We run temporary gas monitoring at plants, landfills and pipeline works, and we repair our own equipment. We need a pan-tilt inspection sensor that stands on site, scans for methane from a distance and sends pictures of what it is looking at.

1. Read methane leaks from 20 m away, with a live picture of the spot.
2. Pan without end at 60°/s. Tilt 60° up and 60° down at 20°/s.
3. Rated load of 10 kg at the middle of the sensor head, on top of the head's own weight, at every angle.
4. Return to a stored direction within 0.2°, and hold it when the power fails.
5. IP66, in air up to 40 °C.
6. Supply 24 V DC, at most 95 W, from our T-coded M12 leads. RS-485 and Ethernet on M12 sockets.
7. Stand level on rough ground with the line of sight at 1.2 m. It must also stand on a bench without its legs.
8. At most 25 kg complete; two people carry it.
9. Above its legs, turn full circle inside a clear space 700 mm across.
10. A switch that stops all movement but leaves measuring and pictures running, and a green signal light while the unit is live.
11. Wear parts in trade sizes wherever possible. Play in the drives must be adjustable with hand tools.
12. We take 200 a year. The price aim is EUR 14,000 each.
13. The maker is a small-batch metalworking shop. No tool for any one part may cost more than EUR 5,000, and one fitter builds and aligns each unit.

## Design

**Loads and layout**

1. **The 10 kg load sets the tilt drive.** Each 100 mm between tilt axis and head centre costs 10 × 9.81 × 0.1 × sin 60° = 8.5 N m, so the head must sit low.

2. **The head rides on a bracket over an arched body.** Its centre is 149 mm above the tilt axis, which crosses the pan axis.
   - A fork with the head turning about its own middle would need little torque. But the head is 304 mm long and 118 high, so its middle would have to stand 161 mm above the body instead of 89, and the tilt drive would need its own sealed housing in an arm.
   - A head beside the 288 mm body would hang the load 216 mm off the pan axis, a constant 21 N m on the pan bearings.
   - The top-mounted head keeps both drives in one sealed room. The price is 98 × (0.149 × sin 60° + 0.065 × cos 60°) = 16 N m from the load with the hood 60° down, since the head's mid-length lies 65 mm ahead of the tilt axis.

3. **The arch lets the bracket pass.** The top plate's underside is 66 mm from the tilt axis. The arch has a radius of 67 mm about a line 7 mm below that axis, which leaves 6 mm upright and 2.5 mm at 60°. The tilt drive's peak of up to 75 N m can crush a finger under the plate's tipping edges, so a removable guard must close both gaps; its fit at 60° and its drag have to be worked out.

**Moving the head and holding it there**

4. **Both axes use a worm.** A planetary reducer would run back under the load at a power cut, so the tilt would need a brake. The worm's lead angle is 4.1°, and it locks while friction stays above 0.07. The price is an efficiency of about 0.3 with cold grease.

5. **One drive set serves both axes.** It has a stepper, a toothed belt, a hardened 42CrMo4 worm and a 60-tooth bronze wheel. Only motors, belts and the worms' pulleys differ.

| | Pan | Tilt |
|---|---|---|
| Ratio | 60 × 24/16 = 90 | 60 × 40/16 = 150 |
| Motor speed | 900 rpm | 500 rpm |
| Peak torque, cold grease | 0.6 × 90 × 0.3 = 16 N m | 1.0 × 150 × 0.3 = 45 N m |
| Rated at speed | 6 N m | 22 N m |
| Needed | about 1 N m to reach speed in 0.5 s, plus drag | about 21 N m, plus drag |

   The tilt figure is 16 N m for the load and about 5 for head and bracket.

6. **Bearings and stops carry the peak.**
   - Warm grease gives the highest peak: at a friction of 0.07 the efficiency is 0.5, and the tilt reaches 1.0 × 150 × 0.5 = 75 N m. The tilt worm's thrust is then 75 / 0.0375 = 2,000 N. A 6 mm dowel, hollow there for its puller, takes it from the worm block at 101 MPa; hardened steel bears over 400 in shear.
   - The two 6007 pan bearings are 26 mm apart and see 21 / 0.026 = 810 N each, with some 230 N of weight along the axle, far below their static rating of about 10 kN.
   - Two 10 mm pegs stop the tilt at 63° and take 75 / 0.041 = 1,800 N there, 5.5 mm out from the upright. That bends them at 1,800 × 5.5 / 98 = 101 MPa; mild steel yields at about 250.

7. **Steppers count from a home switch.** Encoders would add cost on both axes. One motor step is 0.02° at the pan and 0.012° at the tilt. The mesh has 0.1 mm of backlash, or 0.15°, so the controller always approaches a stored direction from the same side.

**Power, data and rain through turning joints**

8. **A slip ring in the hollow pan spindle gives endless pan.** A coiled cable would limit the turns. The tilt needs only 120°, so its loom makes two and a half turns round an acetal drum, enters the hollow shaft and ends at a socket in the right arm. A cordset goes on to the head, which can be unplugged.

9. **Box and body share one sealed room with a membrane vent.** Lip seals close the pan hub and both ends of the tilt shaft. The deck's screw holes are blind. The head is sealed separately, so opening one side leaves the other dry.

10. **The drive-stop switch cuts only the stepper supply.** The worms must then hold the head; sensing stays live.

**Seeing gas at 20 m**

11. **The head uses laser absorption at 1,654 nm.** A sampling sensor must stand in the gas. A 50.8 mm lens gathers the returned light onto a photodiode. Laser, pointer, receiver, camera and reference cell share one 8 mm plate, so they keep their aim together.

12. **The front bulkhead leans 18°.** Window reflections leave 36° off the axis and miss the detector.

**Making 200 a year within the tool limit**

- **Sand casting, A356:** base box, pedestal and both covers. Die-casting dies would break the EUR 5,000 limit. Cover walls are 4 mm, with 1° of draft. Both covers start as the same casting.
- **Extrusion, 6063:** head shell and hood are cut from one profile with a single void, so one die serves both. Its corner bosses take the end screws.
- **Milling, 6061:** deck, uprights, worm blocks, arms, top plate, cheeks, end cap, bulkhead and optics plate. Pockets have radii that ordinary cutters leave.
- **Turning:** spindle, tilt shaft and tilt hub in 303 stainless, because seals run on them; pan hub, seal carriers and lens barrel in 6061.
- **Laser cutting:** lid, motor and board plates, gaskets, vanes and top shims.
- **Bought:** tripod, motors, belts, pulleys, bearings, seals, slip ring, optics, cameras, connectors and the throated worm wheels, which need a hob of the worm's own form.

**Assembly**

1. Fit out the base box, fix it to the tripod and close the lid.
2. Bolt spindle and slip ring to the pedestal, and the pedestal to the lid.
3. Press the bearings and seal into the pan hub, with the spacer between the bearings, screw it to the deck and slide both over the spindle. Fit wheel and lock nut.
4. Slide each worm set into mesh, insert its dowel, swing the block until the backlash is right, and screw it down.
5. Lower the tilt axle with its uprights onto the deck dowels. Choose the end shim, then fit hub and end screw.
6. Fit motors, belts, arms, loom and motion board. Run both axes before closing the covers.
7. Aim the optics outside the head, slide them in and close both ends.
8. Set the head between the arms, shim the top plate, screw it down and plug in.

**Service**

The head unplugs, and once the finger guard is off, the covers come off with the drives left in place. Each worm block swings 0.2 mm either way at the mesh to take up wear. The worm pulleys have no outer flange, so belts slip off from the end.

**Check against the brief**

1. Methane at 20 m with a picture: to be tested.
2. Travel and speed: met by the sizing for the pan. The tilt has 2.5 mm of clearance at 60° either way without the finger guard; its travel with the guard and its speed under full load stay open until the guard's fit and drag are worked out.
3. 10 kg load: to be tested. For a load centred on the head, the drive is rated at 22 N m against about 21 plus the drag of seals and finger guard. Straps can slip at 60° and drop the load, so each cheek has four M5 threads for a bracket. Extra instruments go on evenly at both sides, on brackets, not yet in the model, that reach forward to the head's mid-length. On top, at least 59 mm higher, 10 kg would ask 98 × (0.208 × sin 60° + 0.065 × cos 60°) + 5 = 26 N m, above the rating.
4. 0.2° return and holding without power: to be tested, the latter under vibration.
5. IP66 and 40 °C: to be tested. The stepper drivers are the hot spot, at an estimated 120 °C with both axes running. If the chosen driver's data sheet allows less, they need a heat path to the board plate.
6. Supply: 24 V × 3.9 A = 94 W by the power budget; with 1 W in hand, to be tested. Connectors: met.
7. Height: met; the legs set the line of sight from 1.04 to 1.35 m, but only with the sensor taken off. They also level it, by a round spirit level, still to be added to the parts list, that is laid on the tripod's bare top plate. The box has four feet for the bench, but there the full load is missed: at 60° it puts the weight 21 / 275 = 0.076 m off the pan axis, and the nearest feet end at 64 mm. The beacon's lead loops below the feet and must be tucked up. Fully loaded, the unit would tip over, so a wider, higher bench stand must replace the feet, and come off for the tripod, whose legs it would hit; its reach has to be worked out with the head moving. The nominal tipping line is 265 mm from the axis and the load leans out 162 mm; stability in wind is to be tested. The tripod's tie-down knob has a steel eye for ballast, with the weight set by that test.
8. Mass: estimated at 19 to 22 kg without finger guard and bench stand; to be weighed with them.
9. Turning circle: met, 590 mm.
10. Drive stop: it cuts both steppers and leaves sensing on, but whether the worms stop a loaded head in motion is to be tested with warm grease; if it runs on, the tilt motor needs a brake. Light: met by the green beacon, fed from the main switch. The beacon sits beside the box, which hides it from the opposite side. Must it be seen from there too? Then a second one is needed.
11. Repair: met for belts, bearings, seals and mesh adjustment. Missed for the worms and their wheels, which are made to order, so spares should be stocked. Will the buyer accept that, or pay for a redesign round a catalogue set? Their tooth wear is to be tested.
12. Price: not costed. The shared drive set, shared casting, single extrusion die and lack of encoders serve it.
13. Tool limit: not costed. Sand patterns and one extrusion die serve it; they and the wheels' hob need quotes. Building by one fitter: not shown; the first unit has to be built and aligned single-handed.

**Tipping and trapped fingers**

The model below still lacks the finger guard and the bench stand. Both hold up its release, and so does the question about the worms, since a catalogue set would change both drives.

design.py (build123d, millimetres) builds the pieces and their assembly, and ends with product, the parts list, where each made piece names the folder of its shop programs. Its other words: bodies: what moves as one, the first standing still; joins: how the copies of a body hold; joints: a tree, each at 0 in the pose drawn; couples: gears, screws, belts and cables; cables: drawn only; order: each copy with the way it comes from, and how far; show: about six seconds of the product at work; yearly: how many are made in a year; spec: the ratings, loads, sizes and flows of such a product; drives: what moves each axis; tools: tool points with their payload. Part 1 of 4:

FILE: design.py
"""Portable pan-tilt gas inspection sensor: tripod, base box, worm-driven positioner and laser sensor head."""

from math import acos, atan2, cos, degrees, hypot, pi, radians, sin, sqrt, tan

from build123d import *


# Screws: ISO metric coarse threads, ISO 273 clearance holes, ISO 10642 countersinks
PITCH = {3: 0.5, 4: 0.7, 5: 0.8, 8: 1.25, 9.525: 1.588}
CLEARANCE = {3: 3.4, 4: 4.5, 5: 5.5, 8: 9.0}
SINK = 2.24
RUN_OUT, SHORT_RUN_OUT = 3, 1.5  # pitches drilled past a blind thread; the short one where a sealed wall lies behind it
M4_WASHER, M5_WASHER, SEALING_WASHER = (4.3, 9, 0.8), (5.3, 10, 1), (4.1, 7, 1)
M4_HEAD_BORE, M4_HEAD_DEPTH = 7.6, 4.2
STANDOFF_HOLE, M4_STANDOFF_HOLE, GLAND_THREAD, GLAND_PITCH = 4.2, 7.1, 12, 1.5
SEAL_CORD, SEAL_GROOVE = 1.5, (2.0, 1.15)
LEAD_IN, PRESS, JOURNAL_PRESS, SOFT_PRESS, SLIP = 0.5, 0.02, 0.01, 0.09, 0.03
DRAFT, POCKET_DRAFT, CAST_WALL, CAST_FILLET = 1.0, 1.5, 4, 2
THIN_SHEET, SHEET, PLATE = 1.9, 3.04, 4.76
BOARD_T, BOARD_R, BOARD_HOLE_D = 1.6, 2, 3.2

# Tripod
HEADING = 90  # of the box and all above it, about the vertical
TRIPOD_H = 705
CROWN_D, CROWN_H, CROWN_RIM = 116, 40, 8
TRIPOD_THREAD, TRIPOD_THREAD_L, TRIPOD_HOLE_D = 9.525, 12, 10  # the central 3/8-16 UNC of ISO 1222
TRIPOD_PIN_AT, TRIPOD_PIN, TRIPOD_PIN_HOLE, TRIPOD_KNOB = (14, 0), (5, 5), 5.2, (46, 20)  # the top plate's pin takes the pan torque
BALLAST_EYE = (15, 5)  # bore and wire, under the knob
LEG_HINGE_R, LEG_HINGE_DROP, LEG_SPLAY, FIRST_LEG = 65, 26, 35, 206
LEG_W, LEG_T, YOKE_W, YOKE_GAP, YOKE_BAR, LEG_PIN_D = 100, 34, 92, 40, 18, 8
UPPER_CLAMP, LOWER_CLAMP, LEG_GUIDE = (32, 70), (480, 520), (172, 204)
OUTER_TUBE_Y, INNER_TUBE_Y, LEG_TUBE_D, LEG_ROD_D, LEG_PLAY, FOOT_R = 37, 14, 20, 18, 0.2, 16
LEVER_PIVOT, LEVER_T, LEVER_CAM, LEVER_OPEN = (16, 44, -48), 5, (10, 20), 50
LEG_L = (TRIPOD_H - LEG_HINGE_DROP - FOOT_R) / cos(radians(LEG_SPLAY))

# Base box, from its underside
BOX_W, BOX_D, BOX_TOP, BOX_R = 256, 180, 78, 4
LID_GASKET_T, LID_GASKET_SET = 3, 2
LID_WASHER = (4.3, 7, LID_GASKET_SET)
LID_Z = BOX_TOP - PLATE
BOX_H = LID_Z - LID_GASKET_SET
BOX_FLOOR, BOX_PANEL_WALL, LID_BOSS_D = 4, 5, 14
LID_SCREWS = [(sx * x, y) for sx in (-1, 1) for x, y in ((120, -82), (122, 0), (120, 82))]
LID_SCREWS += [(-20, -80), (-20, 80)]  # under the pedestal's flange
LID_WINDOW = (166, 102, 13)
PANEL_Z, PANEL_DEPTH, SWITCH_PANEL_DEPTH = 45, 1.8, 2.2
PORT_PANEL_X, PORT_PANEL = -16, (144, 30, 6)
SWITCH_PANEL_X, SWITCH_PANEL = 86, (40, 34, 4)
SIDE_PANEL = (134, 28, 6)
LAMP_X, LAMP_THREAD, LAMP_PITCH = -66, 8, 0.75
PORT_XS, SOCKET_THREAD, SOCKET_PITCH = (2, 31), 16, 1.5  # fixing thread of IEC 61076-2-101 M12 sockets
ROCKER_XS, ROCKER_CUTOUT, ROCKER_BEZEL = (77, 95), (13.2, 19.4, 0.85), (17, 24, 1)  # the 13 x 19 panel cut-out of miniature rockers
ROCKER_GASKET_T, ROCKER_GASKET_SET, ROCKER_WALL, BARB_SEAT, BARB_SEAT_DEPTH = 2, 1.3, 2, (15.2, 16, 5), 3
INLET_X, VENT_X, INLET_SEAT_D = 20, -70, 22
FLOOR_BOSS_H, FLOOR_BOSS_D, BOARD_BOSS_H, BOARD_BOSS_D = 15, 13, 19, 9
TRIPOD_BOSS_AT, TRIPOD_BOSS_D, TRIPOD_BOSS_H = (5, 0), 30, 21
BOX_GLAND_Z, BOX_GLAND_SEAT, BOX_GLAND_THREAD_L = 17, 2.8, 15  # in the end wall, behind the beacon
BOX_FEET_Y, BOX_FEET, BOX_FOOT, BOX_FOOT_STUD = 8, (152, 124), (20, 20), (5, 8)  # centred under the weight of the parked head
BASE_BOARD_X, BASE_BOARD, BASE_BOARD_HOLES = 80, (66, 104), (57, 95)
BEACON_AT, BEACON_D, BEACON_BASE_H, BEACON_LENS_H, BEACON_CAP_H, BEACON_BAND_H = (-171, -35), 66, 12, 36, 26, 10
BEACON_HOLES, BEACON_LEAD_HOLE = 40, 8
BRACKET_W, BRACKET_DISC_D, BRACKET_TIP, BRACKET_ROOT, BRACKET_SCREW_X, BRACKET_HOLES = 42, 60, -47, 69, 60, 26
CLINCH_M8_HOLE, CLINCH_SHANK, CLINCH_DEPTH, CLINCH_FLANGE, CLINCH_RING_D = 10.5, 1.4, 10, (19, 3), 13

# Pedestal, from its underside
PEDESTAL_Z = TRIPOD_H + BOX_TOP
FLANGE_W, FLANGE_D, FLANGE_T, FLANGE_CORNER, FLANGE_CORNER_R = 232, 170, 9, 17, 10
FLANGE_HOLES = (184, 132)
NECK_W, NECK_D, NECK_H, NECK_R, NECK_FILLET = 168, 104, 45, 14, 4
RATING_PLATE, RATING_PLATE_T, RATING_PLATE_Z = (56, 24, 2), 0.5, 28
WELL_D, WELL_FLOOR, SPINDLE_SEAT, SLIP_RING_HOLE, DRAIN_D, DRAIN_Z, NECK_POCKET_X = 94, 11, 9, 46, 5, 13, 36
FLANGE_SEAL, FLANGE_CORD, FLANGE_GROOVE = (176, 112, 18), 2, (2.7, 1.5)

# Deck, from its underside
DECK_Z = PEDESTAL_Z + NECK_H + 1
SKIRT_W, SKIRT_D, SKIRT_H, SKIRT_R = 204, 140, 22, 5
DECK_H, TUB_FLOOR, TRAY_FLOOR, PAD_H, SKIRT_WALL, POCKET_R = 37, 4, 26, 34, 4, 7
TABLE_X, TABLE, TABLE_H, END_POCKET_X, END_POCKET_W, BELT_RELIEF = 12.5, (124, 98, 8), 12, 122.8, 12.4, (30, 1.5)
DECK_X, DECK_Y, DECK_INSET, DECK_RIM, DECK_R = 138.5, 75.5, 4.5, 7.5, 8
SEAL_Z, COVER_PLAY, DECK_CORD, DECK_GROOVE = 34, 0.1, 2, (2.6, 1.5)
RIM_SCREW_Z, RIM_SCREW_X, RIM_SCREW_Y = 29, 59, 19

# Covers, from the tilt axis
TILT_Z = PEDESTAL_Z + 189
TILT_POSE, TILT_RANGE, TILT_STOP = 2, 60, 63
COVER_X, COVER_FRONT_X, COVER_Y, COVER_CHAMFER, COVER_EDGE_R = 144, 116, 80, 18, 2.5
ARCH_R, ARCH_Z, CREASE_Z = 67, -7, -34
COVER_BOTTOM = DECK_Z + SKIRT_H - TILT_Z
SHOULDER = degrees(acos(ARCH_R / hypot(COVER_Y, CREASE_Z - ARCH_Z)) + atan2(CREASE_Z - ARCH_Z, COVER_Y))
COVER_SLOPE = COVER_CHAMFER / (COVER_X - COVER_FRONT_X)
GASKET_T, GASKET_W, PARTING = 6, 6, 2.5
GASKET_STOP_SEAT, GASKET_STOP_PRESS = 3, 0.05
GASKET_STOP = (4.3, 6, 2 * PARTING + GASKET_STOP_SEAT)
SIDE_SCREW_X, SIDE_SCREW_ZS, TOP_SCREW = 138.5, (-31.5, -96), (65, 52)
GROOVE_W, GROOVE_END, SCREW_SEAT, SEAT_D, RIB_W = 9.5, 17, 16, 8, 21
NOTCH_X, NOTCH_W, NOTCH_H = 79, 14, 3
COVER_SEAT_TOP = DECK_Z + DECK_H + 1.2 - TILT_Z

# Drive set of both axes, from the plate that it stands on
MODULE, TEETH, WORM_PD, PRESSURE_ANGLE, BACKLASH = 1.25, 60, 17.5, 20, 0.1
WHEEL_PD = MODULE * TEETH
CENTRES = (WHEEL_PD + WORM_PD) / 2
LEAD = pi * MODULE
MESH_H, WHEEL_W, WHEEL_BORE, WHEEL_BOSS, WHEEL_HUB, WHEEL_RIM_D, WHEEL_WEB = 20, 12, 25, (42, 4), (51, 8), 64, 4
WHEEL_KEY, WHEEL_KEY_SINK, KEY_PLAY = (8, 7, 20), 4, 0.3  # DIN 6885-1 A
HUB_KEY, HUB_KEY_SINK = (6, 4, 14), 2.5  # DIN 6885-3 A, low enough for the right bearing to pass over it
WORM_THREAD_L, WORM_NECK_D, WORM_TAIL_D, WORM_TAIL_END, WORM_FLAT = 28, 14, 8, 63, 0.5
WORM_BEARING, PAN_BEARING, TILT_BEARING = (10, 26, 8, 15.1), (35, 62, 14, 44), (25, 47, 12, 32)  # 7000 A, 6007, 6005
WORM_SHOULDER_Y, BLOCK_L, BLOCK_W, BLOCK_FOOT_W, BLOCK_FOOT_H, BLOCK_CHAMFER, BLOCK_MOUTH_R = 30, 90, 33, 56, 8.5, 8, 40.5
BLOCK_HOLES, BLOCK_HOLE_D, BLOCK_DOWEL_Y, BLOCK_DOWEL, BLOCK_DOWEL_HOLE = (44, 78), 6.2, 30, (6, 16), 6.01
CUP_THREAD, CUP_PITCH, CUP_THREAD_L, CUP_PIN_HOLES, CUP_PIN_D = 28, 1.0, 5.5, 20, 2.5
VANE_T, VANE_RADII, VANE_SCREW_R = 1.21, (19.5, 26, 35), 22.6
SWITCH_R, SWITCH_HOLES, SWITCH_POST_H = 44, 19, 25
BELT_PITCH, BELT_W, BELT_T, PITCH_LINE, PAN_BELT_TEETH, TILT_BELT_TEETH = 3, 6, 1.3, 0.38, 57, 61  # 171-3GT-6 and 183-3GT-6
MOTOR_TEETH, PAN_TEETH, TILT_TEETH, PULLEY_Y, PULLEY_HUB_L, PULLEY_L = 16, 24, 40, 48, 7, 16
MOTOR_W, MOTOR_HOLES, MOTOR_HOLE_D, MOTOR_FLANGE_T, MOTOR_PILOT, MOTOR_SHAFT_D, MOTOR_SHAFT_L = 57, 47.14, 5.1, 5, 38.1, 6.35, 21  # NEMA 23
PAN_MOTOR_L, TILT_MOTOR_L, PAN_BELT_ANGLE, TENSION_TRAVEL = 45, 54, 70, 4

# Pan axle
SPINDLE_Z = PEDESTAL_Z + SPINDLE_SEAT
SPINDLE_FLANGE_D, SPINDLE_FLANGE_T, SPINDLE_PCD, SPINDLE_L, SPINDLE_BORE = 70, 8, 60, 93, 13
BREATHER_W, BREATHER_DEPTH, BREATHER_END_R = 6, 1.5, 26
PAN_SEAL, TILT_SEAL = (42, 65, 7), (40, 52, 7)  # DIN 3760
PAN_SEAL_GAP, TILT_SEAL_GAP = 3, 2.5  # from each seal to its bearing: the lip runs well inside the end of its land
NUT_PITCH, NUT_D, NUT_T = 1.5, 38, 9  # KMK 5
HUB_D, HUB_FLANGE_D, HUB_FLANGE_T, HUB_PCD, HUB_BELOW, HUB_SHOULDER_D, HUB_RING_Z = 70, 90, 6, 82, 28, 56, 4
HUB_ABOVE = TABLE_H + MESH_H - WHEEL_W / 2 - WHEEL_BOSS[1]
SLIP_RING_D, SLIP_RING_L, SLIP_RING_FLANGE, SLIP_RING_PCD, SLIP_ROTOR, SLIP_ROTOR_FLATS = 22, 40, (44, 2.5), 35, (8, 10), 6.5
TUBE_D, TUBE_BORE, TUBE_GRIP, TUBE_FORK, TUBE_SLIT = 12.6, 7, 8, (SLIP_ROTOR_FLATS + 0.2, 10), 2.4
TUBE_HEAD_D, TUBE_COLLAR, TUBE_NECK, TUBE_PLAY = 22, 2, (14, 4.2), 0.6

# Tilt axle, from the tilt axis
UPRIGHT_X, UPRIGHT_T, UPRIGHT_Y, UPRIGHT_R, UPRIGHT_FOOT = 100, 16, 46, 49, (62, 13)
UPRIGHT_BASE = DECK_Z + PAD_H - TILT_Z
UPRIGHT_SCREW_Y, UPRIGHT_DOWEL_Y, DOWEL_D, DOWEL_L = 54, 32, 4, 12
UPRIGHT_WINDOW_Z, UPRIGHT_WINDOW, UPRIGHT_SHOULDER_D, PLATE_SCREW_ZS = -70, (44, 60, 10), 41, (-82, -37)
CARRIER_D, CARRIER_T, CARRIER_RECESS, CARRIER_PCD, SLEEVE_D, SLEEVE_END = 76, 11, 1, 64, 50, 145
CARRIER_X = UPRIGHT_X + UPRIGHT_T - CARRIER_RECESS
SLEEVE_RING_X, SLEEVE_CORD, SLEEVE_GROOVE, SLEEVE_PLAY = 141.5, 2, (2.6, 1.4), 0.2
SHAFT_D, SHAFT_HEAD_D, SHAFT_SHOULDER_D, SHAFT_END_D, SHAFT_END, SHAFT_BORE, SHAFT_BORE_END = 25, 40, 31, 20, 141, 11, 0
SHAFT_WAIST_D, SHAFT_WAIST_XS, SHAFT_WAIST_RAMP = 20, (-62, 36), 6
SHAFT_SLOT_X, SHAFT_SLOT, BUSH_DEPTH = 67, (20, 9), 6
TILT_SHIM = (SHAFT_D, 35, 1)  # DIN 988
TILT_HUB_X = CARRIER_X + TILT_SHIM[2]
PEG_D, PEG_L, PEG_R, PEG_OUT, PEG_SEAT_PLAY = 10, 24, 41, 10, 0.5
STOP_HUB_D, STOP_FINGER, STOP_GAP, STOP_REACH, STOP_LEAN = 40, (20, 47, 10), 1, 18.5, -22
END_SCREW_THREAD, END_SCREW_PITCH, END_SCREW_L, END_SCREW_HEAD, END_SCREW_BORE, END_SCREW_PINS = 14, 1.0, 9, (23, 5), 10, 17
MOTOR_PLATE_ZS, TONGUE_Z, TONGUE_W, TONGUE_PAST, WORM_HOLE_D = (-90, -15), -84, 26, 14, 36
LOOM_D, COIL_R, COIL_XS, COIL_TURNS, LINER_BORE, LINER_L = 4, 22, (48, 10), 2.5, 8, 12
DRUM_XS, DRUM_D, DRUM_WALL, DRUM_FLANGE, DRUM_FLAT_R, DRUM_CLIP_X = (2, 55), 37, 3, (54, 2), 16.5, 42
BOARD_PLATE_ZS, BOARD_PLATE_WINDOW, CLIP_TAB_AT, CLIP_TAB_W = (-88, -28), (52, 34, 6), (-12, -12), 18
MOTION_BOARD_Z, MOTION_BOARD, MOTION_BOARD_HOLES, MOTION_STANDOFF = -60, (170, 62), (160, 46), 8

# Bracket, from the tilt axis
ARM_X, ARM_T, ARM_TOP, ARM_WAIST, ARM_BOTTOM, ARM_W, ARM_R, ARM_RECESS = 148, 12, 76, 2, -62, 64, 6, 2
ARM_HOLES = (26, 15)
HUB_RECESS = 5  # the right arm's, with room for an O-ring
ARM_DOWEL_PCD, ARM_DOWEL_IN = 30, 4
ARM_POCKET_Z, ARM_POCKET, ARM_POCKET_DEPTH = -40, (52, 32), 9
TOP_PLATE_D, TOP_PLATE_T, TOP_SCREW_Y = 108, 10, 45
TOP_SHIM_T = 0.46
TOP_POCKETS, TOP_POCKET_D, TOP_POCKET_DEPTH = ((-114, 38), (-38, 70), (38, 70), (114, 38)), 94, 7
CLIP_AT, CLIP_DROP, CLIP_WALL, HEAD_CABLE_D, PLUG_D, PLUG_L, ANGLED_PLUG = (38, 46), 10, 1.2, 6, 15, 36, (20, 30)
CHEEK_X, CHEEK_T, CHEEK_L, CHEEK_H, HEAD_SPACER_D = 80, 10, 98, 47, 11
HEAD_SPACER_SEAT, SHELL_SEAT, SHELL_SEAT_PLAY = 2, 1, 0.14  # in the cheek and in the shell
CHEEK_SCREW_YS, CHEEK_SCREW_Z, CHEEK_HEAD_DEPTH, CHEEK_FOOT_HOLES = (-41, 0, 41), -34, 5.2, 64
CHEEK_POCKET_H, CHEEK_POCKET, CHEEK_POCKET_DEPTH = 18, (52, 26), 7
CHEEK_MOUNT_H, CHEEK_MOUNTS = 19, (82, 14)  # M5, for extra instruments

# Head, from its centre line above the tilt axis; the hood points to +Y
HEAD_Z, HEAD_W, HEAD_H, HEAD_R, HEAD_WALL = 149, 144, 118, 8, 3
HEAD_BACK, SLANT_Y, SLANT, HOOD_END, HOOD_STEP_Y, HOOD_STEP_Z = -80, 115, 18, 217, 196, 29
PORTS, PORT_BOSS_D, RAIL = (120, 102), 12, (9, 12)
SEAM_Y, SEAM_Z, SEAM_W, SEAM_DEPTH = -46, -18, 1.6, 0.8
HEAD_GASKET_T, HEAD_GASKET_SET, HEAD_GASKET_W, PORT_STOP_D = 1.5, 1.15, 5, 6.5
CAP_T, CAP_EDGE_R, CAP_PAD, CAP_PAD_H = 6, 2, (104, 109.5, 8), 4
SMALL_WINDOW_Z, SMALL_WINDOW, GLASS_T, GLASS_PLAY, REAR_LENS_Z, REAR_LENS_HOLE = 31, (60, 34, 4), 2, 0.3, 25, 14
CAP_PANEL_ZS, CAP_PANEL, CAP_PANEL_DEPTH, CAP_RIB = (-3, -33), (96, 27, 4), 1, (2, 11)
REAR_CAMERA_HOLES, PROCESSOR_Z, PROCESSOR_HOLES = 34, -20, 84
CAP_POCKETS = (((-37, 28), (22, 44)), ((37, 28), (22, 44)))
BULKHEAD_T, HOOD_SEAT, HOOD_NOTCH_W, HOOD_NOTCH_L = 11, 12, 10, 16
BULKHEAD_POCKETS, BULKHEAD_POCKET_DEPTH = (((-51, -10), (20, 56)), ((51, -3), (20, 42))), 7
HOOD_DRAIN_X, HOOD_DRAIN = 44, (14, 5, 2.5)
MAIN_WINDOW_Y, MAIN_WINDOW_D, MAIN_WINDOW_T, APERTURE_D, WINDOW_CORD, WINDOW_CORD_SET = -17.5, 60, 3, 50, 2, 1.6
WINDOW_RING_D, WINDOW_RING_PCD, WINDOW_RING_GAP = 77, 69, 6
TOP_WINDOW_Y, TOP_WINDOW, TOP_APERTURE = 34, (96, 23, 4), (86, 14, 5)
HEAD_INLET_AT = (46, -38)
FRAME_W, FRAME_YS, FRAME_SCREWS, FRAME_WINDOW_YS, FRAME_WINDOW = 104, (-65, 88), ((-44, -62), (44, -62), (-44, 66), (44, 66)), (-24, 42), (64, 56, 8)
FRAME_Z = HEAD_WALL - HEAD_H / 2
OPTICS_T, OPTICS_TOP, OPTICS_SCREW_X, OPTICS_NOTCH_Z = 8, 52, 34, -38
LENS_Z, LASER_Z, LASER_XS, LASER_D, LASER_HOLE, CAMERA_X, CAMERA_HOLE, CAMERA_HOLES = -15, 34, (9, 36), 10, 14, -24, 15, 34
HOLDER_D, HOLDER_T, HOLDER_PCD, HOLDER_GAP, HOLDER_SLEEVE, THERMAL_PAD_T = 26, 6, 20, 1.2, (12.6, 25), 1.5
CELL_AT, CELL_SIZE, CELL_HOLES = (43, -12), (30, 12, 12), 38
BARREL_D, BARREL_FLANGE, BARREL_PCD, BARREL_L, BARREL_TAIL_D, BARREL_THROAT_D = 57, (71, 4), 64, 82, 22, 18
LENS_D, LENS_EDGE, LENS_SEAT, LENS_RING_THREAD, LENS_RING_PITCH, LENS_RING_T = 50.8, 3, 11, 53, 1.0, 8
FILTER_D, FILTER_T, DIODE_D = 12.5, 2, 8.2  # TO-5 can
HEAD_BOARD_Y, HEAD_BOARD, HEAD_BOARD_HOLES, HEAD_STANDOFF = -17, (96, 78), (87, 69), 10

UP, DOWN = (Align.CENTER, Align.CENTER, Align.MIN), (Align.CENTER, Align.CENTER, Align.MAX)
X, Y, Z = Vector(1, 0, 0), Vector(0, 1, 0), Vector(0, 0, 1)


# ---------------------------------------------------------------- patterns, holes and sections

def grid(w, d):
    """The four corners of a centred rectangle."""
    return [(sx * w / 2, sy * d / 2) for sx in (-1, 1) for sy in (-1, 1)]


def ring(pcd, count, start=0):
    """Points spaced evenly round a circle."""
    return [(pcd / 2 * cos(radians(start + k * 360 / count)), pcd / 2 * sin(radians(start + k * 360 / count))) for k in range(count)]


def level(points, z):
    return [(x, y, z) for x, y in points]


def facing(points, way):
    """A place at each point, with its Z along way."""
    return [Plane(origin=p, z_dir=way).location for p in points]


def holes(points, way, d, depth, point=False):
    """Holes into a face that looks along way; point: they end in the drill's cone."""
    with Locations(*facing(points, way)):
        Cylinder(d / 2, depth, align=DOWN, mode=Mode.SUBTRACT)
        if point:
            with Locations((0, 0, -depth)):
                Cone(0, d / 2, d / 2 * tan(radians(31)), align=DOWN, mode=Mode.SUBTRACT)


def sinks(points, way, d, small):
    """90 degree cones from d down to small."""
    with Locations(*facing(points, way)):
        Cone(small / 2, d / 2, (d - small) / 2, align=DOWN, mode=Mode.SUBTRACT)


def blind_threads(points, way, m, depth, run_out=RUN_OUT):
    """Tapped to depth, and drilled some pitches deeper."""
    holes(points, way, m, depth)
    holes(points, way, m - PITCH[m], depth + run_out * PITCH[m], point=True)


def countersunk(points, way, m, depth):
    holes(points, way, CLEARANCE[m], depth)
    sinks(points, way, SINK * m, CLEARANCE[m])


def seat(point, way, d, depth):
    """A bore with a lead-in."""
    holes([point], way, d, depth)
    sinks([point], way, d + 2 * LEAD_IN, d)


def corners(profile):
    """(radius, z) round a turned profile of (diameter, z) or (diameter, z, chamfer)."""
    points, out = [Vector(p[0] / 2, p[1]) for p in profile], []
    for k, (p, given) in enumerate(zip(points, profile)):
        ends = [p + (q - p).normalized() * given[2] for q in (points[k - 1], points[(k + 1) % len(points)])] if len(given) > 2 else [p]
        out += [(e.X, e.Y) for e in ends]
    return out


def ring_groove(d, z, size):
    """An O-ring's groove at z in a turned profile that rises along the diameter d."""
    width, depth = size
    return [(d, z - width / 2), (d - 2 * depth, z - width / 2), (d - 2 * depth, z + width / 2), (d, z + width / 2)]


def half_section(profile):
    with BuildSketch(Plane.XZ) as section:
        Polygon(*corners(profile), align=None)
    return section.sketch


def turned(profile):
    """A piece that is all one revolve about Z."""
    with BuildPart() as part:
        revolve(half_section(profile), Axis.Z)
    return part.part


def keyway(radius, key, sink, z):
    """A round-ended keyseat on the +X side of a shaft."""
    with BuildSketch(Plane.YZ.offset(radius - sink)) as slot:
        with Locations((0, z)):
            SlotOverall(key[2], key[0], rotation=90)
    return slot.sketch


# ---------------------------------------------------------------- base box

PANEL_Y, SWITCH_PANEL_Y = BOX_D / 2 - PANEL_DEPTH, BOX_D / 2 - SWITCH_PANEL_DEPTH
BASE_BOARD_SCREWS = [(BASE_BOARD_X + x, y) for x, y in grid(*BASE_BOARD_HOLES)]
BRACKET_SCREWS = [(BEACON_AT[0] + BRACKET_SCREW_X, BEACON_AT[1] + s * BRACKET_HOLES / 2) for s in (-1, 1)]
FOOT_STUDS = [(x, BOX_FEET_Y + y) for x, y in grid(*BOX_FEET)]
BOX_GLAND_AT = (BOX_GLAND_SEAT - BOX_W / 2, 0, BOX_GLAND_Z)
FLOOR_BOSSES = [([TRIPOD_BOSS_AT], TRIPOD_BOSS_D, TRIPOD_BOSS_H), (BRACKET_SCREWS + FOOT_STUDS, FLOOR_BOSS_D, FLOOR_BOSS_H), (BASE_BOARD_SCREWS, BOARD_BOSS_D, BOARD_BOSS_H)]


def floor_boss(d, h):
    """Drafted, and blended into the floor."""
    with BuildPart() as boss:
        with BuildSketch(Plane.XZ) as section:
            Polygon((0, -1), (d / 2 + 3, -1), (d / 2 + 3, 0), (d / 2 + 1, 0), (d / 2, h), (0, h), align=None)
            fillet(section.vertices().sort_by_distance((d / 2 + 1, 0, 0))[0], CAST_FILLET)
        revolve(axis=Axis.Z)
    return boss.part


def box_mouth():
    with BuildSketch() as mouth:
        Rectangle(BOX_W - 2 * CAST_WALL, BOX_D - 2 * BOX_PANEL_WALL)
        with Locations(*LID_SCREWS):
            Circle(LID_BOSS_D / 2, mode=Mode.SUBTRACT)
        fillet(mouth.vertices(), 6)
    return mouth.sketch


def box_casting(stock=0):
    """The tub, with stock on its rim, its underside and the tops of its bosses."""
    with BuildPart() as tub:
        with BuildSketch(Plane.XY.offset(BOX_H + stock)):
            RectangleRounded(BOX_W, BOX_D, BOX_R)
        extrude(amount=-BOX_H - 2 * stock, taper=DRAFT)
        with BuildSketch(Plane((0, 0, BOX_H + stock), x_dir=X, z_dir=-Z)):
            add(box_mouth())
        extrude(amount=BOX_H + stock - BOX_FLOOR, taper=POCKET_DRAFT, mode=Mode.SUBTRACT)
        fillet(tub.edges().filter_by_position(Axis.Z, BOX_FLOOR - 0.1, BOX_FLOOR + 0.1), 3)
        for points, d, h in FLOOR_BOSSES:
            with Locations(*level(points, BOX_FLOOR)):
                add(floor_boss(d, h + stock - BOX_FLOOR))
    return tub.part


def rocker_opening():
    """The cut-out, and behind the wall a machined seat for the barbs that keep the rocker's gasket squeezed"""
    with BuildPart() as opening:
        with BuildSketch():
            RectangleRounded(*ROCKER_CUTOUT)
        extrude(amount=-ROCKER_WALL - BARB_SEAT_DEPTH)
        with BuildSketch(Plane.XY.offset(-ROCKER_WALL)):
            RectangleRounded(*BARB_SEAT)
        extrude(amount=-BARB_SEAT_DEPTH)
    return opening.part


def make_base_box():
    with BuildPart() as box:
        add(box_casting())
        for x, y, size in ((PORT_PANEL_X, PANEL_Y, PORT_PANEL), (SWITCH_PANEL_X, SWITCH_PANEL_Y, SWITCH_PANEL)):
            with BuildSketch(Plane.XZ.offset(y)):
                with Locations((x, PANEL_Z)):
                    RectangleRounded(*size)
            extrude(amount=BOX_D / 2 - y, mode=Mode.SUBTRACT)
        with Locations(*[Plane.XZ * Pos(x, PANEL_Z, SWITCH_PANEL_Y) for x in ROCKER_XS]):
            add(rocker_opening(), mode=Mode.SUBTRACT)
        with BuildSketch(Plane.YZ.offset(PANEL_DEPTH - BOX_W / 2)):
            with Locations((0, PANEL_Z)):
                RectangleRounded(*SIDE_PANEL)
        extrude(amount=-PANEL_DEPTH, mode=Mode.SUBTRACT)
        holes([(LAMP_X, -PANEL_Y, PANEL_Z)], -Y, LAMP_THREAD, BOX_PANEL_WALL)
        holes([(x, -PANEL_Y, PANEL_Z) for x in PORT_XS], -Y, SOCKET_THREAD, BOX_PANEL_WALL)
        holes([(x, BOX_D / 2, PANEL_Z) for x in (INLET_X, VENT_X)], Y, INLET_SEAT_D, PANEL_DEPTH)
        holes([(INLET_X, PANEL_Y, PANEL_Z)], Y, SOCKET_THREAD, BOX_PANEL_WALL)
        holes([(VENT_X, PANEL_Y, PANEL_Z)], Y, GLAND_THREAD, BOX_PANEL_WALL)
        holes([(-BOX_W / 2, 0, BOX_GLAND_Z)], -X, INLET_SEAT_D, BOX_GLAND_SEAT)
        holes([BOX_GLAND_AT], -X, GLAND_THREAD, LID_BOSS_D)
        blind_threads(level(LID_SCREWS, BOX_H), Z, 4, 11)
        blind_threads(level(BASE_BOARD_SCREWS, BOARD_BOSS_H), Z, 3, 6)
        blind_threads([(0, 0, 0)], -Z, TRIPOD_THREAD, TRIPOD_THREAD_L + 2, SHORT_RUN_OUT)
        holes(level([TRIPOD_PIN_AT], 0), -Z, TRIPOD_PIN_HOLE, TRIPOD_PIN[1] + 1, point=True)
        blind_threads(level(BRACKET_SCREWS, 0), -Z, 4, 10, SHORT_RUN_OUT)
        blind_threads(level(FOOT_STUDS, 0), -Z, BOX_FOOT_STUD[0], BOX_FOOT_STUD[1] + 2, SHORT_RUN_OUT)
    return box.part


def make_lid_gasket():
    """Closed-cell EPDM sponge; a thick washer round each screw lets the lid squeeze it by a third"""
    with BuildPart() as gasket:
        with BuildSketch():
            RectangleRounded(BOX_W, BOX_D, BOX_R)
            add(box_mouth(), mode=Mode.SUBTRACT)
            with Locations(*LID_SCREWS):
                Circle(LID_WASHER[1] / 2 + 0.2, mode=Mode.SUBTRACT)
        extrude(amount=LID_GASKET_T)
    return gasket.part


def make_box_lid():
    with BuildPart() as lid:
        with BuildSketch():
            RectangleRounded(BOX_W, BOX_D, BOX_R)
            RectangleRounded(*LID_WINDOW, mode=Mode.SUBTRACT)
        extrude(amount=PLATE)
        holes(level(grid(*FLANGE_HOLES), PLATE), Z, CLINCH_M8_HOLE, PLATE)
        countersunk(level(LID_SCREWS, PLATE), Z, 4, PLATE)
    return lid.part


BEACON_SCREWS = ring(BEACON_HOLES, 2)


def make_beacon_bracket():
    with BuildPart() as bracket:
        with BuildSketch():
            with Locations(((BRACKET_TIP + BRACKET_ROOT) / 2, 0)):
                RectangleRounded(BRACKET_ROOT - BRACKET_TIP, BRACKET_W, 4)
            Circle(BRACKET_DISC_D / 2)
        extrude(amount=PLATE)
        holes(level(BEACON_SCREWS + [(BRACKET_SCREW_X, s * BRACKET_HOLES / 2) for s in (-1, 1)], PLATE), Z, CLEARANCE[4], PLATE)
        holes([(0, 0, PLATE)], Z, BEACON_LEAD_HOLE, PLATE)
    return bracket.part


def bare_board(size, screws):
    with BuildPart() as board:
        with BuildSketch():
            RectangleRounded(*size, BOARD_R)
            with Locations(*screws):
                Circle(BOARD_HOLE_D / 2, mode=Mode.SUBTRACT)
        extrude(amount=BOARD_T)
    return board.part


def make_base_board():
    """Two self-resetting fuses, reverse-polarity guard, surge suppressor and beacon driver"""
    return bare_board(BASE_BOARD, grid(*BASE_BOARD_HOLES))


# ---------------------------------------------------------------- pedestal and pan axle

def pedestal_casting(stock=0):
    """Flange and neck with the hub's well, cored out from below at both ends; stock underneath."""
    with BuildPart() as body:
        with BuildSketch(Plane.XY.offset(-stock)) as outline:
            Rectangle(FLANGE_W, FLANGE_D)
            chamfer(outline.vertices(), FLANGE_CORNER)
            fillet(outline.vertices(), FLANGE_CORNER_R)
        extrude(amount=FLANGE_T + stock, taper=2 * DRAFT)
        fillet(body.edges().group_by(Axis.Z)[-1], 2)
        with BuildSketch(Plane.XY.offset(FLANGE_T)):
            RectangleRounded(NECK_W + 2, NECK_D + 2, NECK_R)
        extrude(amount=NECK_H - FLANGE_T, taper=POCKET_DRAFT)
        flange_top = body.faces().filter_by(Plane.XY).sort_by(Axis.Z)[1]
        fillet(flange_top.inner_wires()[0].edges(), NECK_FILLET)
        with Locations((0, 0, WELL_FLOOR)):
            Cone(WELL_D / 2 - 1, WELL_D / 2, NECK_H - WELL_FLOOR, align=UP, mode=Mode.SUBTRACT)
        fillet(body.edges().filter_by_position(Axis.Z, WELL_FLOOR - 0.1, WELL_FLOOR + 0.1).filter_by(lambda e: abs(e.length - pi * (WELL_D - 2)) < 1), 3)
        for turn in (0, 180):
            with BuildSketch(Plane.XY.offset(-stock).rotated((0, 0, turn))) as pocket:
                with Locations((NECK_POCKET_X, 0)):
                    Rectangle(NECK_W / 2 - CAST_WALL + 1 - NECK_POCKET_X, NECK_D - 2 * CAST_WALL + 2, align=(Align.MIN, Align.CENTER))
                Circle(WELL_D / 2 + CAST_WALL - 1, mode=Mode.SUBTRACT)
                fillet(pocket.vertices().group_by(Axis.X)[0], 5)
                fillet(pocket.vertices().group_by(Axis.X)[-1], NECK_R - CAST_WALL)
            extrude(amount=NECK_H - CAST_WALL + stock, taper=POCKET_DRAFT, mode=Mode.SUBTRACT)
        fillet(body.edges().filter_by_position(Axis.Z, NECK_H - CAST_WALL - 0.1, NECK_H - CAST_WALL + 0.1), 3)
    return body.part


def flange_seal_line(out=0.0):
    """The middle of the O-ring's groove under the flange, or a line so far outside it."""
    w, d, r = FLANGE_SEAL
    with BuildSketch() as line:
        RectangleRounded(w + 2 * out, d + 2 * out, r + out)
    return line.sketch


def make_pedestal():
    with BuildPart() as pedestal:
        add(pedestal_casting())
        seat((0, 0, WELL_FLOOR), Z, SPINDLE_FLANGE_D, WELL_FLOOR - SPINDLE_SEAT)
        holes([(0, 0, 0)], -Z, SLIP_RING_HOLE, SPINDLE_SEAT)
        countersunk(level(ring(SPINDLE_PCD, 4, 45), 0), -Z, 5, SPINDLE_SEAT)
        countersunk(level(grid(*FLANGE_HOLES), FLANGE_T), Z, 8, FLANGE_T)
        holes([(0, NECK_D / 2 + NECK_FILLET, DRAIN_Z)], Y, DRAIN_D, 14, point=True)  # drains the well
        with BuildSketch():
            add(flange_seal_line(FLANGE_GROOVE[0] / 2))
            add(flange_seal_line(-FLANGE_GROOVE[0] / 2), mode=Mode.SUBTRACT)
        extrude(amount=FLANGE_GROOVE[1], mode=Mode.SUBTRACT)
    return pedestal.part


PAN_BEARING_ZS = (DECK_Z - HUB_BELOW + PAN_SEAL[2] + PAN_SEAL_GAP, DECK_Z + HUB_ABOVE - PAN_BEARING[2])
PAN_WHEEL_Z = DECK_Z + TABLE_H + MESH_H
WHEEL_BOTTOM, WHEEL_TOP = -WHEEL_W / 2 - WHEEL_BOSS[1], WHEEL_W / 2 + WHEEL_HUB[1]
WHEEL_KEY_Z = WHEEL_TOP - 3 - WHEEL_KEY[2] / 2
SPINDLE_STEP = PAN_WHEEL_Z + WHEEL_BOTTOM - LEAD_IN - SPINDLE_Z
SPINDLE_SHOULDER = PAN_BEARING_ZS[0] - SPINDLE_Z
SPINDLE_THREAD_Z = PAN_WHEEL_Z + WHEEL_TOP + 1 - SPINDLE_Z
SPINDLE = [(SLIP_RING_D + 1, 0, LEAD_IN), (SPINDLE_FLANGE_D - 0.04, 0, LEAD_IN), (SPINDLE_FLANGE_D - 0.04, SPINDLE_FLANGE_T, LEAD_IN), (PAN_SEAL[0], SPINDLE_FLANGE_T),
           (PAN_SEAL[0], SPINDLE_SHOULDER - 2), (PAN_SEAL[0] - 1.4, SPINDLE_SHOULDER), (PAN_BEARING[0] - 0.02, SPINDLE_SHOULDER), (PAN_BEARING[0] - 0.02, SPINDLE_STEP, 1),
           (WHEEL_BORE - 0.02, SPINDLE_STEP), (WHEEL_BORE - 0.02, SPINDLE_THREAD_Z - 3), (WHEEL_BORE - 2.4, SPINDLE_THREAD_Z - 3), (WHEEL_BORE - 2.4, SPINDLE_THREAD_Z),
           (WHEEL_BORE, SPINDLE_THREAD_Z), (WHEEL_BORE, SPINDLE_L, 1), (SPINDLE_BORE, SPINDLE_L, LEAD_IN), (SPINDLE_BORE, SLIP_RING_L + 3), (SLIP_RING_D + 1, SLIP_RING_L + 3)]


def make_pan_spindle():
    """Stands still, its flange bedded in sealant; takes the slip ring from below. The bearings slide on, and the nut clamps them.

    A groove over the slip ring's flange, kept free of sealant, lets the body breathe through the box's vent
    """
    with BuildPart() as spindle:
        revolve(half_section(SPINDLE), Axis.Z)
        extrude(keyway(WHEEL_BORE / 2, WHEEL_KEY, WHEEL_KEY_SINK, PAN_WHEEL_Z + WHEEL_KEY_Z - SPINDLE_Z), WHEEL_KEY_SINK, mode=Mode.SUBTRACT)
        with BuildSketch():
            with Locations((-BREATHER_END_R / 2, 0)):
                SlotOverall(BREATHER_END_R, BREATHER_W)
        extrude(amount=BREATHER_DEPTH, mode=Mode.SUBTRACT)
        holes(level(ring(SPINDLE_PCD, 4, 45), 0), -Z, 5, SPINDLE_FLANGE_T)
        blind_threads(level(ring(SLIP_RING_PCD, 3), 0), -Z, 3, 7)
    return spindle.part


HUB_BORE = PAN_BEARING[1] - PRESS
PAN_HUB = [(PAN_SEAL[1], -HUB_BELOW, LEAD_IN), (HUB_D, -HUB_BELOW, LEAD_IN), (HUB_D, -HUB_FLANGE_T), (HUB_FLANGE_D, -HUB_FLANGE_T, LEAD_IN), (HUB_FLANGE_D, 0, LEAD_IN),
           (HUB_D - 0.04, 0), *ring_groove(HUB_D - 0.04, HUB_RING_Z, SEAL_GROOVE), (HUB_D - 0.04, HUB_ABOVE, LEAD_IN), (HUB_BORE, HUB_ABOVE, LEAD_IN), (HUB_BORE, PAN_BEARING_ZS[1] - DECK_Z),
           (HUB_SHOULDER_D, PAN_BEARING_ZS[1] - DECK_Z), (HUB_SHOULDER_D, PAN_BEARING_ZS[0] + PAN_BEARING[2] - DECK_Z), (HUB_BORE, PAN_BEARING_ZS[0] + PAN_BEARING[2] - DECK_Z),
           (HUB_BORE, PAN_SEAL[2] - HUB_BELOW, LEAD_IN), (PAN_SEAL[1], PAN_SEAL[2] - HUB_BELOW)]


def make_pan_hub():
    """Holds both pan bearings, and the lip seal against a shoulder of its own"""
    with BuildPart() as hub:
        revolve(half_section(PAN_HUB), Axis.Z)
        holes(level(ring(HUB_PCD, 4), 0), Z, CLEARANCE[4], HUB_FLANGE_T)
    return hub.part


BEARING_SPACER_L = PAN_BEARING_ZS[1] - PAN_BEARING_ZS[0] - PAN_BEARING[2]
BEARING_SPACER = [(PAN_BEARING[0] + 0.2, 0, LEAD_IN), (PAN_SEAL[0], 0, 0.3), (PAN_SEAL[0], BEARING_SPACER_L / 2 - 1), (HUB_SHOULDER_D - 0.6, BEARING_SPACER_L / 2 - 1, 0.3),
                  (HUB_SHOULDER_D - 0.6, BEARING_SPACER_L / 2 + 1, 0.3), (PAN_SEAL[0], BEARING_SPACER_L / 2 + 1), (PAN_SEAL[0], BEARING_SPACER_L, 0.3), (PAN_BEARING[0] + 0.2, BEARING_SPACER_L, LEAD_IN)]


def make_bearing_spacer():
    """Between the inner rings, matched to the hub's shoulder; its rib keeps it central until the spindle is in"""
    return turned(BEARING_SPACER)


TUBE_L = TILT_Z + TONGUE_Z + SHEET / 2 - (SPINDLE_Z + SLIP_RING_L + SLIP_ROTOR[1] - TUBE_GRIP)
TUBE_TOP = TUBE_NECK[1] / 2 + TUBE_COLLAR
LEAD_TUBE = [(TUBE_BORE, -TUBE_L), (TUBE_D, -TUBE_L, LEAD_IN), (TUBE_D, -TUBE_TOP), (TUBE_HEAD_D, -TUBE_TOP, 0.3), (TUBE_HEAD_D, TUBE_TOP, 0.3), (TUBE_BORE, TUBE_TOP, 1)]


def make_lead_tube():
    """Floats in the spindle. The motor plate's fork turns it by its neck, and its own fork turns the slip ring's rotor; the leads are laid in through the slit"""
    with BuildPart() as tube:
        revolve(half_section(LEAD_TUBE), Axis.Z)
        with BuildSketch(Plane.XZ):
            with Locations((0, -TUBE_L)):
                Rectangle(*TUBE_FORK, align=(Align.CENTER, Align.MIN))
            with Locations(*ring(TUBE_NECK[0] + TUBE_HEAD_D, 2)):
                Rectangle(TUBE_HEAD_D, TUBE_NECK[1])
        extrude(amount=TUBE_HEAD_D, both=True, mode=Mode.SUBTRACT)
        Box(TUBE_SLIT, TUBE_HEAD_D, 2 * TUBE_L, align=(Align.CENTER, Align.MAX, Align.CENTER), mode=Mode.SUBTRACT)
    return tube.part


# ---------------------------------------------------------------- deck and covers

def deck_outline(inset=0.0, radius=DECK_R, end_play=0.0):
    """The rim that the covers close on: their plan, less a wall."""
    x, y, back = DECK_X - inset + end_play, DECK_Y - inset, (DECK_INSET + inset) * hypot(1, COVER_SLOPE)
    edge = lambda u: COVER_Y - back - (u - COVER_FRONT_X) * COVER_SLOPE
    quarter = [(x, edge(x)), (COVER_FRONT_X + (COVER_Y - back - y) / COVER_SLOPE, y)]
    half = quarter + [(-u, v) for u, v in quarter[::-1]]
    with BuildSketch() as outline:
        Polygon(*half, *[(-u, -v) for u, v in half], align=None)
        fillet(outline.vertices(), radius)
    return outline.sketch


BLOCK_SCREWS = [(CENTRES + x, y) for x, y in grid(*BLOCK_HOLES)]
BLOCK_PIVOT = (CENTRES + BLOCK_HOLES[0] / 2, BLOCK_DOWEL_Y)
BLOCK_DOWEL_IN = BLOCK_DOWEL[1] - BLOCK_FOOT_H
SWITCH_SCREWS = [(s * SWITCH_HOLES / 2, -SWITCH_R) for s in (-1, 1)]
UPRIGHT_SCREWS = grid(2 * UPRIGHT_X + UPRIGHT_T, 2 * UPRIGHT_SCREW_Y)
UPRIGHT_DOWELS = grid(2 * UPRIGHT_X + UPRIGHT_T, 2 * UPRIGHT_DOWEL_Y)

def make_deck():
    """Floor of the body: a tub with a table for the pan gear, and a sealed rim for the covers. No screw hole goes through it."""
    with BuildPart() as deck:
        with BuildSketch():
            RectangleRounded(SKIRT_W, SKIRT_D, SKIRT_R)
        extrude(amount=SKIRT_H)
        extrude(Pos(Z=SKIRT_H) * deck_outline(), DECK_H - SKIRT_H)
        with BuildSketch(Plane.XY.offset(SEAL_Z - DECK_GROOVE[0] / 2)):
            Rectangle(2 * COVER_X, 2 * COVER_Y)
            add(deck_outline(DECK_GROOVE[1], DECK_R - DECK_GROOVE[1]), mode=Mode.SUBTRACT)
        extrude(amount=DECK_GROOVE[0], mode=Mode.SUBTRACT)
        with BuildSketch(Plane.XY.offset(PAD_H)) as tray:
            add(deck_outline(DECK_RIM, POCKET_R))
            Rectangle(2 * COVER_X, SKIRT_D - 2 * SKIRT_WALL, mode=Mode.INTERSECT)
            fillet(tray.vertices().group_by(Axis.Y)[0] + tray.vertices().group_by(Axis.Y)[-1], POCKET_R - 1)
        extrude(amount=DECK_H - PAD_H, mode=Mode.SUBTRACT)
        with BuildSketch(Plane.XY.offset(TRAY_FLOOR)):
            with Locations(*ring(2 * END_POCKET_X, 2)):
                RectangleRounded(END_POCKET_W, 2 * UPRIGHT_SCREW_Y, POCKET_R - 1)
        extrude(amount=PAD_H - TRAY_FLOOR, mode=Mode.SUBTRACT)
        with BuildSketch(Plane.XY.offset(TUB_FLOOR)):
            RectangleRounded(SKIRT_W - 2 * SKIRT_WALL, SKIRT_D - 2 * SKIRT_WALL, POCKET_R)
            with Locations((CENTRES, SKIRT_D / 2 - SKIRT_WALL + BELT_RELIEF[1] - POCKET_R)):  # lets the belt past the worm's pulley
                SlotOverall(BELT_RELIEF[0], 2 * POCKET_R)
        extrude(amount=DECK_H - TUB_FLOOR, mode=Mode.SUBTRACT)
        with BuildSketch(Plane.XY.offset(TUB_FLOOR)):
            with Locations((TABLE_X, 0)):
                RectangleRounded(*TABLE)
        extrude(amount=TABLE_H - TUB_FLOOR)
        seat((0, 0, 0), -Z, HUB_D, TABLE_H)
        blind_threads(level(ring(HUB_PCD, 4), 0), -Z, 4, 7.5, SHORT_RUN_OUT)
        blind_threads(level(BLOCK_SCREWS, TABLE_H), Z, 5, 7.8, SHORT_RUN_OUT)
        holes([(*BLOCK_PIVOT, TABLE_H)], Z, BLOCK_DOWEL[0] - PRESS, BLOCK_DOWEL_IN + 0.6, point=True)
        blind_threads(level(SWITCH_SCREWS, TABLE_H), Z, 3, 7, SHORT_RUN_OUT)
        blind_threads(level(UPRIGHT_SCREWS, PAD_H), Z, 5, 8.2, SHORT_RUN_OUT)
        holes(level(UPRIGHT_DOWELS, PAD_H), Z, DOWEL_D - PRESS, DOWEL_L / 2 + 0.6, point=True)
        for s in (-1, 1):
            blind_threads([(x, s * DECK_Y, RIM_SCREW_Z) for x in (-RIM_SCREW_X, RIM_SCREW_X)], s * Y, 4, 6.6, SHORT_RUN_OUT)
            blind_threads([(s * DECK_X, y, RIM_SCREW_Z) for y in (-RIM_SCREW_Y, RIM_SCREW_Y)], s * X, 4, 6.6, SHORT_RUN_OUT)
    return deck.part


def cover_section(x, inset, bottom):
    """Half the arch at x: upright front, sloping shoulder, round top."""
    r, a = ARCH_R - inset, radians(SHOULDER)
    on_arch = lambda t: (-r * cos(t), ARCH_Z + r * sin(t))
    with BuildSketch(Plane.YZ.offset(x)) as section:
        with BuildLine():
            Polyline(on_arch(pi / 2), (0, bottom), (inset - COVER_Y, bottom), (inset - COVER_Y, CREASE_Z - inset * tan(a / 2)), on_arch(a))
            ThreePointArc(on_arch(a), on_arch(pi / 3), on_arch(pi / 2))
        make_face()
    return section.sketch


def cover_body(wall, bottom):
    """The cover's outside, or with wall its inside: the arch with chamfered ends and drafted sides."""
    knee = COVER_FRONT_X - wall * tan(atan2(COVER_SLOPE, 1) / 2)
    side, tip = COVER_X - wall, COVER_X + 2
    with BuildPart() as body:
        loft([cover_section(x, wall + max(abs(x) - knee, 0) * COVER_SLOPE, bottom) for x in (-tip, -knee, knee, tip)], ruled=True)
        lean = 2 * COVER_Y * tan(radians(DRAFT))
        with BuildSketch():
            Polygon((-side, 0), (lean - side, -2 * COVER_Y), (side - lean, -2 * COVER_Y), (side, 0), align=None)
        extrude(amount=-2 * bottom, both=True, mode=Mode.INTERSECT)
        creases = [e for e in body.edges() if e.center().Y < -1 and e.center().Z > bottom + 1
                   and not (abs(e.tangent_at(0.5).X) > 0.5 and e.center().Z > ARCH_Z)]
        fillet(creases, COVER_EDGE_R + bool(wall) / 2)
    return body.part


COVER_SCREWS = [(s * x, z) for s in (-1, 1) for x, z in (TOP_SCREW, *((SIDE_SCREW_X, z) for z in SIDE_SCREW_ZS))]


def screw_channels(y, width):
    """A slot round each cover screw, open toward the outside."""
    with BuildSketch(Plane.XZ.offset(y)) as slots:
        for x, z in COVER_SCREWS:
            out = (x, z + 30) if z > 0 else (x + (30 if x > 0 else -30), z)
            SlotCenterPoint(((x + out[0]) / 2, (z + out[1]) / 2), out, width)
    return slots.sketch


def cover_casting(stock=0):
    """Half shell with grooves for its screws; stock on the parting face, the lower edge and the deck's seat."""
    with BuildPart() as room:
        add(cover_body(CAST_WALL, COVER_BOTTOM))
        extrude(screw_channels(0, RIB_W), COVER_Y, taper=DRAFT, mode=Mode.SUBTRACT)
        fillet(room.edges(Select.NEW).filter_by(lambda edge: edge.center().Y < -1), CAST_FILLET)
        split(bisect_by=Plane.XY.offset(COVER_SEAT_TOP))
        extrude(Pos(Z=COVER_SEAT_TOP) * deck_outline(stock, end_play=COVER_PLAY), -DECK_H)
    with BuildPart() as cover:
        add(cover_body(0, COVER_BOTTOM - stock))
        add(room.part, mode=Mode.SUBTRACT)
        extrude(screw_channels(GROOVE_END, GROOVE_W), COVER_Y, taper=-DRAFT, mode=Mode.SUBTRACT)
        split(bisect_by=Plane.XZ.offset(PARTING - stock), keep=Keep.TOP)
    return cover.part


RIM_SCREW_AT = DECK_Z + RIM_SCREW_Z - TILT_Z
COVER_SIDE_X = COVER_X - RIM_SCREW_Y * tan(radians(DRAFT))


def machined_cover(screw_hole):
    with BuildPart() as cover:
        add(cover_casting())
        Cylinder(SLEEVE_D / 2 + SLEEVE_PLAY, 2 * SLEEVE_END, rotation=(0, 90, 0), mode=Mode.SUBTRACT)
        holes([(x, -GROOVE_END, z) for x, z in COVER_SCREWS], -Y, SEAT_D, GROOVE_END - SCREW_SEAT)
        holes([(x, -SCREW_SEAT, z) for x, z in COVER_SCREWS], -Y, screw_hole, SCREW_SEAT)
        countersunk([(s * RIM_SCREW_X, -COVER_Y, RIM_SCREW_AT) for s in (-1, 1)], -Y, 4, DECK_RIM)
        for s in (-1, 1):
            holes([(s * COVER_X, -RIM_SCREW_Y, RIM_SCREW_AT)], s * X, CLEARANCE[4], DECK_RIM)
            sinks([(s * (COVER_SIDE_X + LEAD_IN), -RIM_SCREW_Y, RIM_SCREW_AT)], s * X, SINK * 4 + 2 * LEAD_IN, CLEARANCE[4])
        with Locations(*[(s * NOTCH_X, -COVER_Y, COVER_BOTTOM) for s in (-1, 1)]):
            Box(NOTCH_W, 3 * DECK_INSET, 2 * NOTCH_H, mode=Mode.SUBTRACT)
    return cover.part


def make_front_cover():
    return machined_cover(CLEARANCE[4])


def make_rear_cover():
    """The same casting, tapped for the front cover's screws; it carries the gaskets and their stops."""
    with BuildPart() as cover:
        add(machined_cover(4))
        holes([(x, -PARTING, z) for x, z in COVER_SCREWS], Y, GASKET_STOP[1] - GASKET_STOP_PRESS, GASKET_STOP_SEAT)
    return cover.part


def cover_gasket(keep):
    """The parting face's outline, cut by the tilt sleeves into an arch and two legs; keep picks one by its centre. Self-adhesive on one side."""
    top = ARCH_Z + ARCH_R
    edge = [(COVER_X, COVER_BOTTOM), (COVER_X, top - COVER_CHAMFER), (COVER_FRONT_X, top)]
    inner = [(COVER_X - GASKET_W, COVER_BOTTOM), (COVER_X - GASKET_W, top - COVER_CHAMFER - 3), (COVER_FRONT_X - 2, top - GASKET_W)]
    with BuildPart() as gasket:
        with BuildSketch() as band:
            Polygon(*edge, *[(-x, z) for x, z in edge[::-1]], *[(-x, z) for x, z in inner], *inner[::-1], align=None)
            with Locations(*COVER_SCREWS):
                Circle(GASKET_W - 0.5)
                Circle(GASKET_STOP[1] / 2 + 0.1, mode=Mode.SUBTRACT)
            Rectangle(4 * COVER_X, SLEEVE_D, mode=Mode.SUBTRACT)
            with Locations((0, COVER_BOTTOM)):
                Rectangle(2 * DECK_X, 2 * (COVER_SEAT_TOP - COVER_BOTTOM), mode=Mode.SUBTRACT)
        extrude([f for f in band.faces() if keep(f.center())], GASKET_T, dir=Z)
    return gasket.part


def make_arch_gasket():
    return cover_gasket(lambda centre: centre.Y > 0)


def make_side_gasket():
    return cover_gasket(lambda centre: centre.Y < 0 and centre.X > 0)


# ---------------------------------------------------------------- worm drives

WORM_OD, WORM_ROOT_D = WORM_PD + 2 * MODULE, WORM_PD - 2.5 * MODULE
WORM_ROOT_W = LEAD / 2 + BACKLASH / 2 - 2.5 * MODULE * tan(radians(PRESSURE_ANGLE))
WHEEL_OD, THROAT_R, HOB_R = WHEEL_PD + 3 * MODULE, WORM_PD / 2 - MODULE, WORM_OD / 2 + MODULE / 4


def hobbed_flank(r, z, side):
    """Angle from the middle of a tooth space to the flank that a hob of the worm's form leaves at radius r and height z."""
    def reach(turn):
        u = CENTRES - r * cos(turn)
        half = (LEAD + BACKLASH) / 4 - (hypot(u, z) - WORM_PD / 2) * tan(radians(PRESSURE_ANGLE))
        return side * turn + (side * (LEAD * atan2(z, u) / (2 * pi) - r * sin(turn)) + half) / (WHEEL_PD / 2)

    turns = [radians(k / 10) for k in range(-250, 251)]
    return side * max(reach(turn) for turn in turns if hypot(CENTRES - r * cos(turn), z) < HOB_R + 0.001)


def wheel_section(z):
    """The outline of the teeth at z, where root and tip follow the throat; at z = 0 a tooth stands on +X."""
    root, tip = (CENTRES - sqrt(r ** 2 - z ** 2) for r in (HOB_R, THROAT_R))
    radii = [root + (min(tip, WHEEL_OD / 2) - root) * k / 9 for k in range(10)]
    on_wheel = lambda r, a: (r * cos(a), r * sin(a))
    down, up = ([on_wheel(r, hobbed_flank(r, z, side) + pi / TEETH) for r in radii] for side in (-1, 1))
    with BuildLine() as space:
        Spline(*down[::-1])
        Line(down[0], up[0])
        Spline(*up)
        Line(up[-1], on_wheel(radii[-1], hobbed_flank(radii[-1], z, -1) + 3 * pi / TEETH))
    with BuildSketch(Plane.XY.offset(z)) as section:
        make_face([Rot(Z=k * 360 / TEETH) * edge for k in range(TEETH) for edge in space.edges()])
    return section.sketch


WHEEL_KEYWAY_TO = WHEEL_BORE / 2 - WHEEL_KEY_SINK + WHEEL_KEY[1] + KEY_PLAY
WHEEL_SET_SCREW_Z = WHEEL_TOP - WHEEL_HUB[1] / 2 - 0.5
VANE_SCREWS = ring(2 * VANE_SCREW_R, 4, 135)[:2]
WHEEL_CENTRE = [(WHEEL_BORE, WHEEL_BOTTOM, LEAD_IN), (WHEEL_BOSS[0], WHEEL_BOTTOM, LEAD_IN), (WHEEL_BOSS[0], -WHEEL_WEB / 2), (WHEEL_RIM_D + 2, -WHEEL_WEB / 2),
                (WHEEL_RIM_D + 2, WHEEL_WEB / 2), (WHEEL_HUB[0], WHEEL_WEB / 2), (WHEEL_HUB[0], WHEEL_TOP, 0.3), (WHEEL_BORE, WHEEL_TOP, LEAD_IN)]


def make_worm_wheel():
    """Throated, so that each tooth bears on the worm along a line; at z = 0 a tooth stands on +X."""
    with BuildPart() as wheel:
        loft([wheel_section(k * WHEEL_W / 4) for k in range(-2, 3)])
        Cylinder(WHEEL_RIM_D / 2, WHEEL_W, mode=Mode.SUBTRACT)
        revolve(half_section(WHEEL_CENTRE), Axis.Z)
        Box(WHEEL_KEYWAY_TO, WHEEL_KEY[0], 4 * WHEEL_TOP, align=(Align.MIN, Align.CENTER, Align.CENTER), mode=Mode.SUBTRACT)
        holes([(WHEEL_HUB[0] / 2, 0, WHEEL_SET_SCREW_Z)], X, 4, WHEEL_HUB[0] / 2 - WHEEL_BORE / 2)
        blind_threads(level(VANE_SCREWS, WHEEL_TOP), Z, 3, 6)
    return wheel.part


def make_vane():
    """Darkens the home switch over one half turn, so that the controller knows which way home lies from any place, the stops included."""
    bore_r, ring_r, rim_r = VANE_RADII
    with BuildPart() as vane:
        with BuildSketch():
            Circle(rim_r)
            split(bisect_by=Plane.YZ, keep=Keep.BOTTOM)
            Circle(ring_r)
            Circle(bore_r, mode=Mode.SUBTRACT)
            with Locations(*VANE_SCREWS):
                Circle(CLEARANCE[3] / 2, mode=Mode.SUBTRACT)
        extrude(amount=VANE_T)
    return vane.part


WORM_JOURNAL_END = WORM_SHOULDER_Y + WORM_BEARING[2] + LEAD_IN
WORM_JOURNAL_D = WORM_BEARING[0] + JOURNAL_PRESS
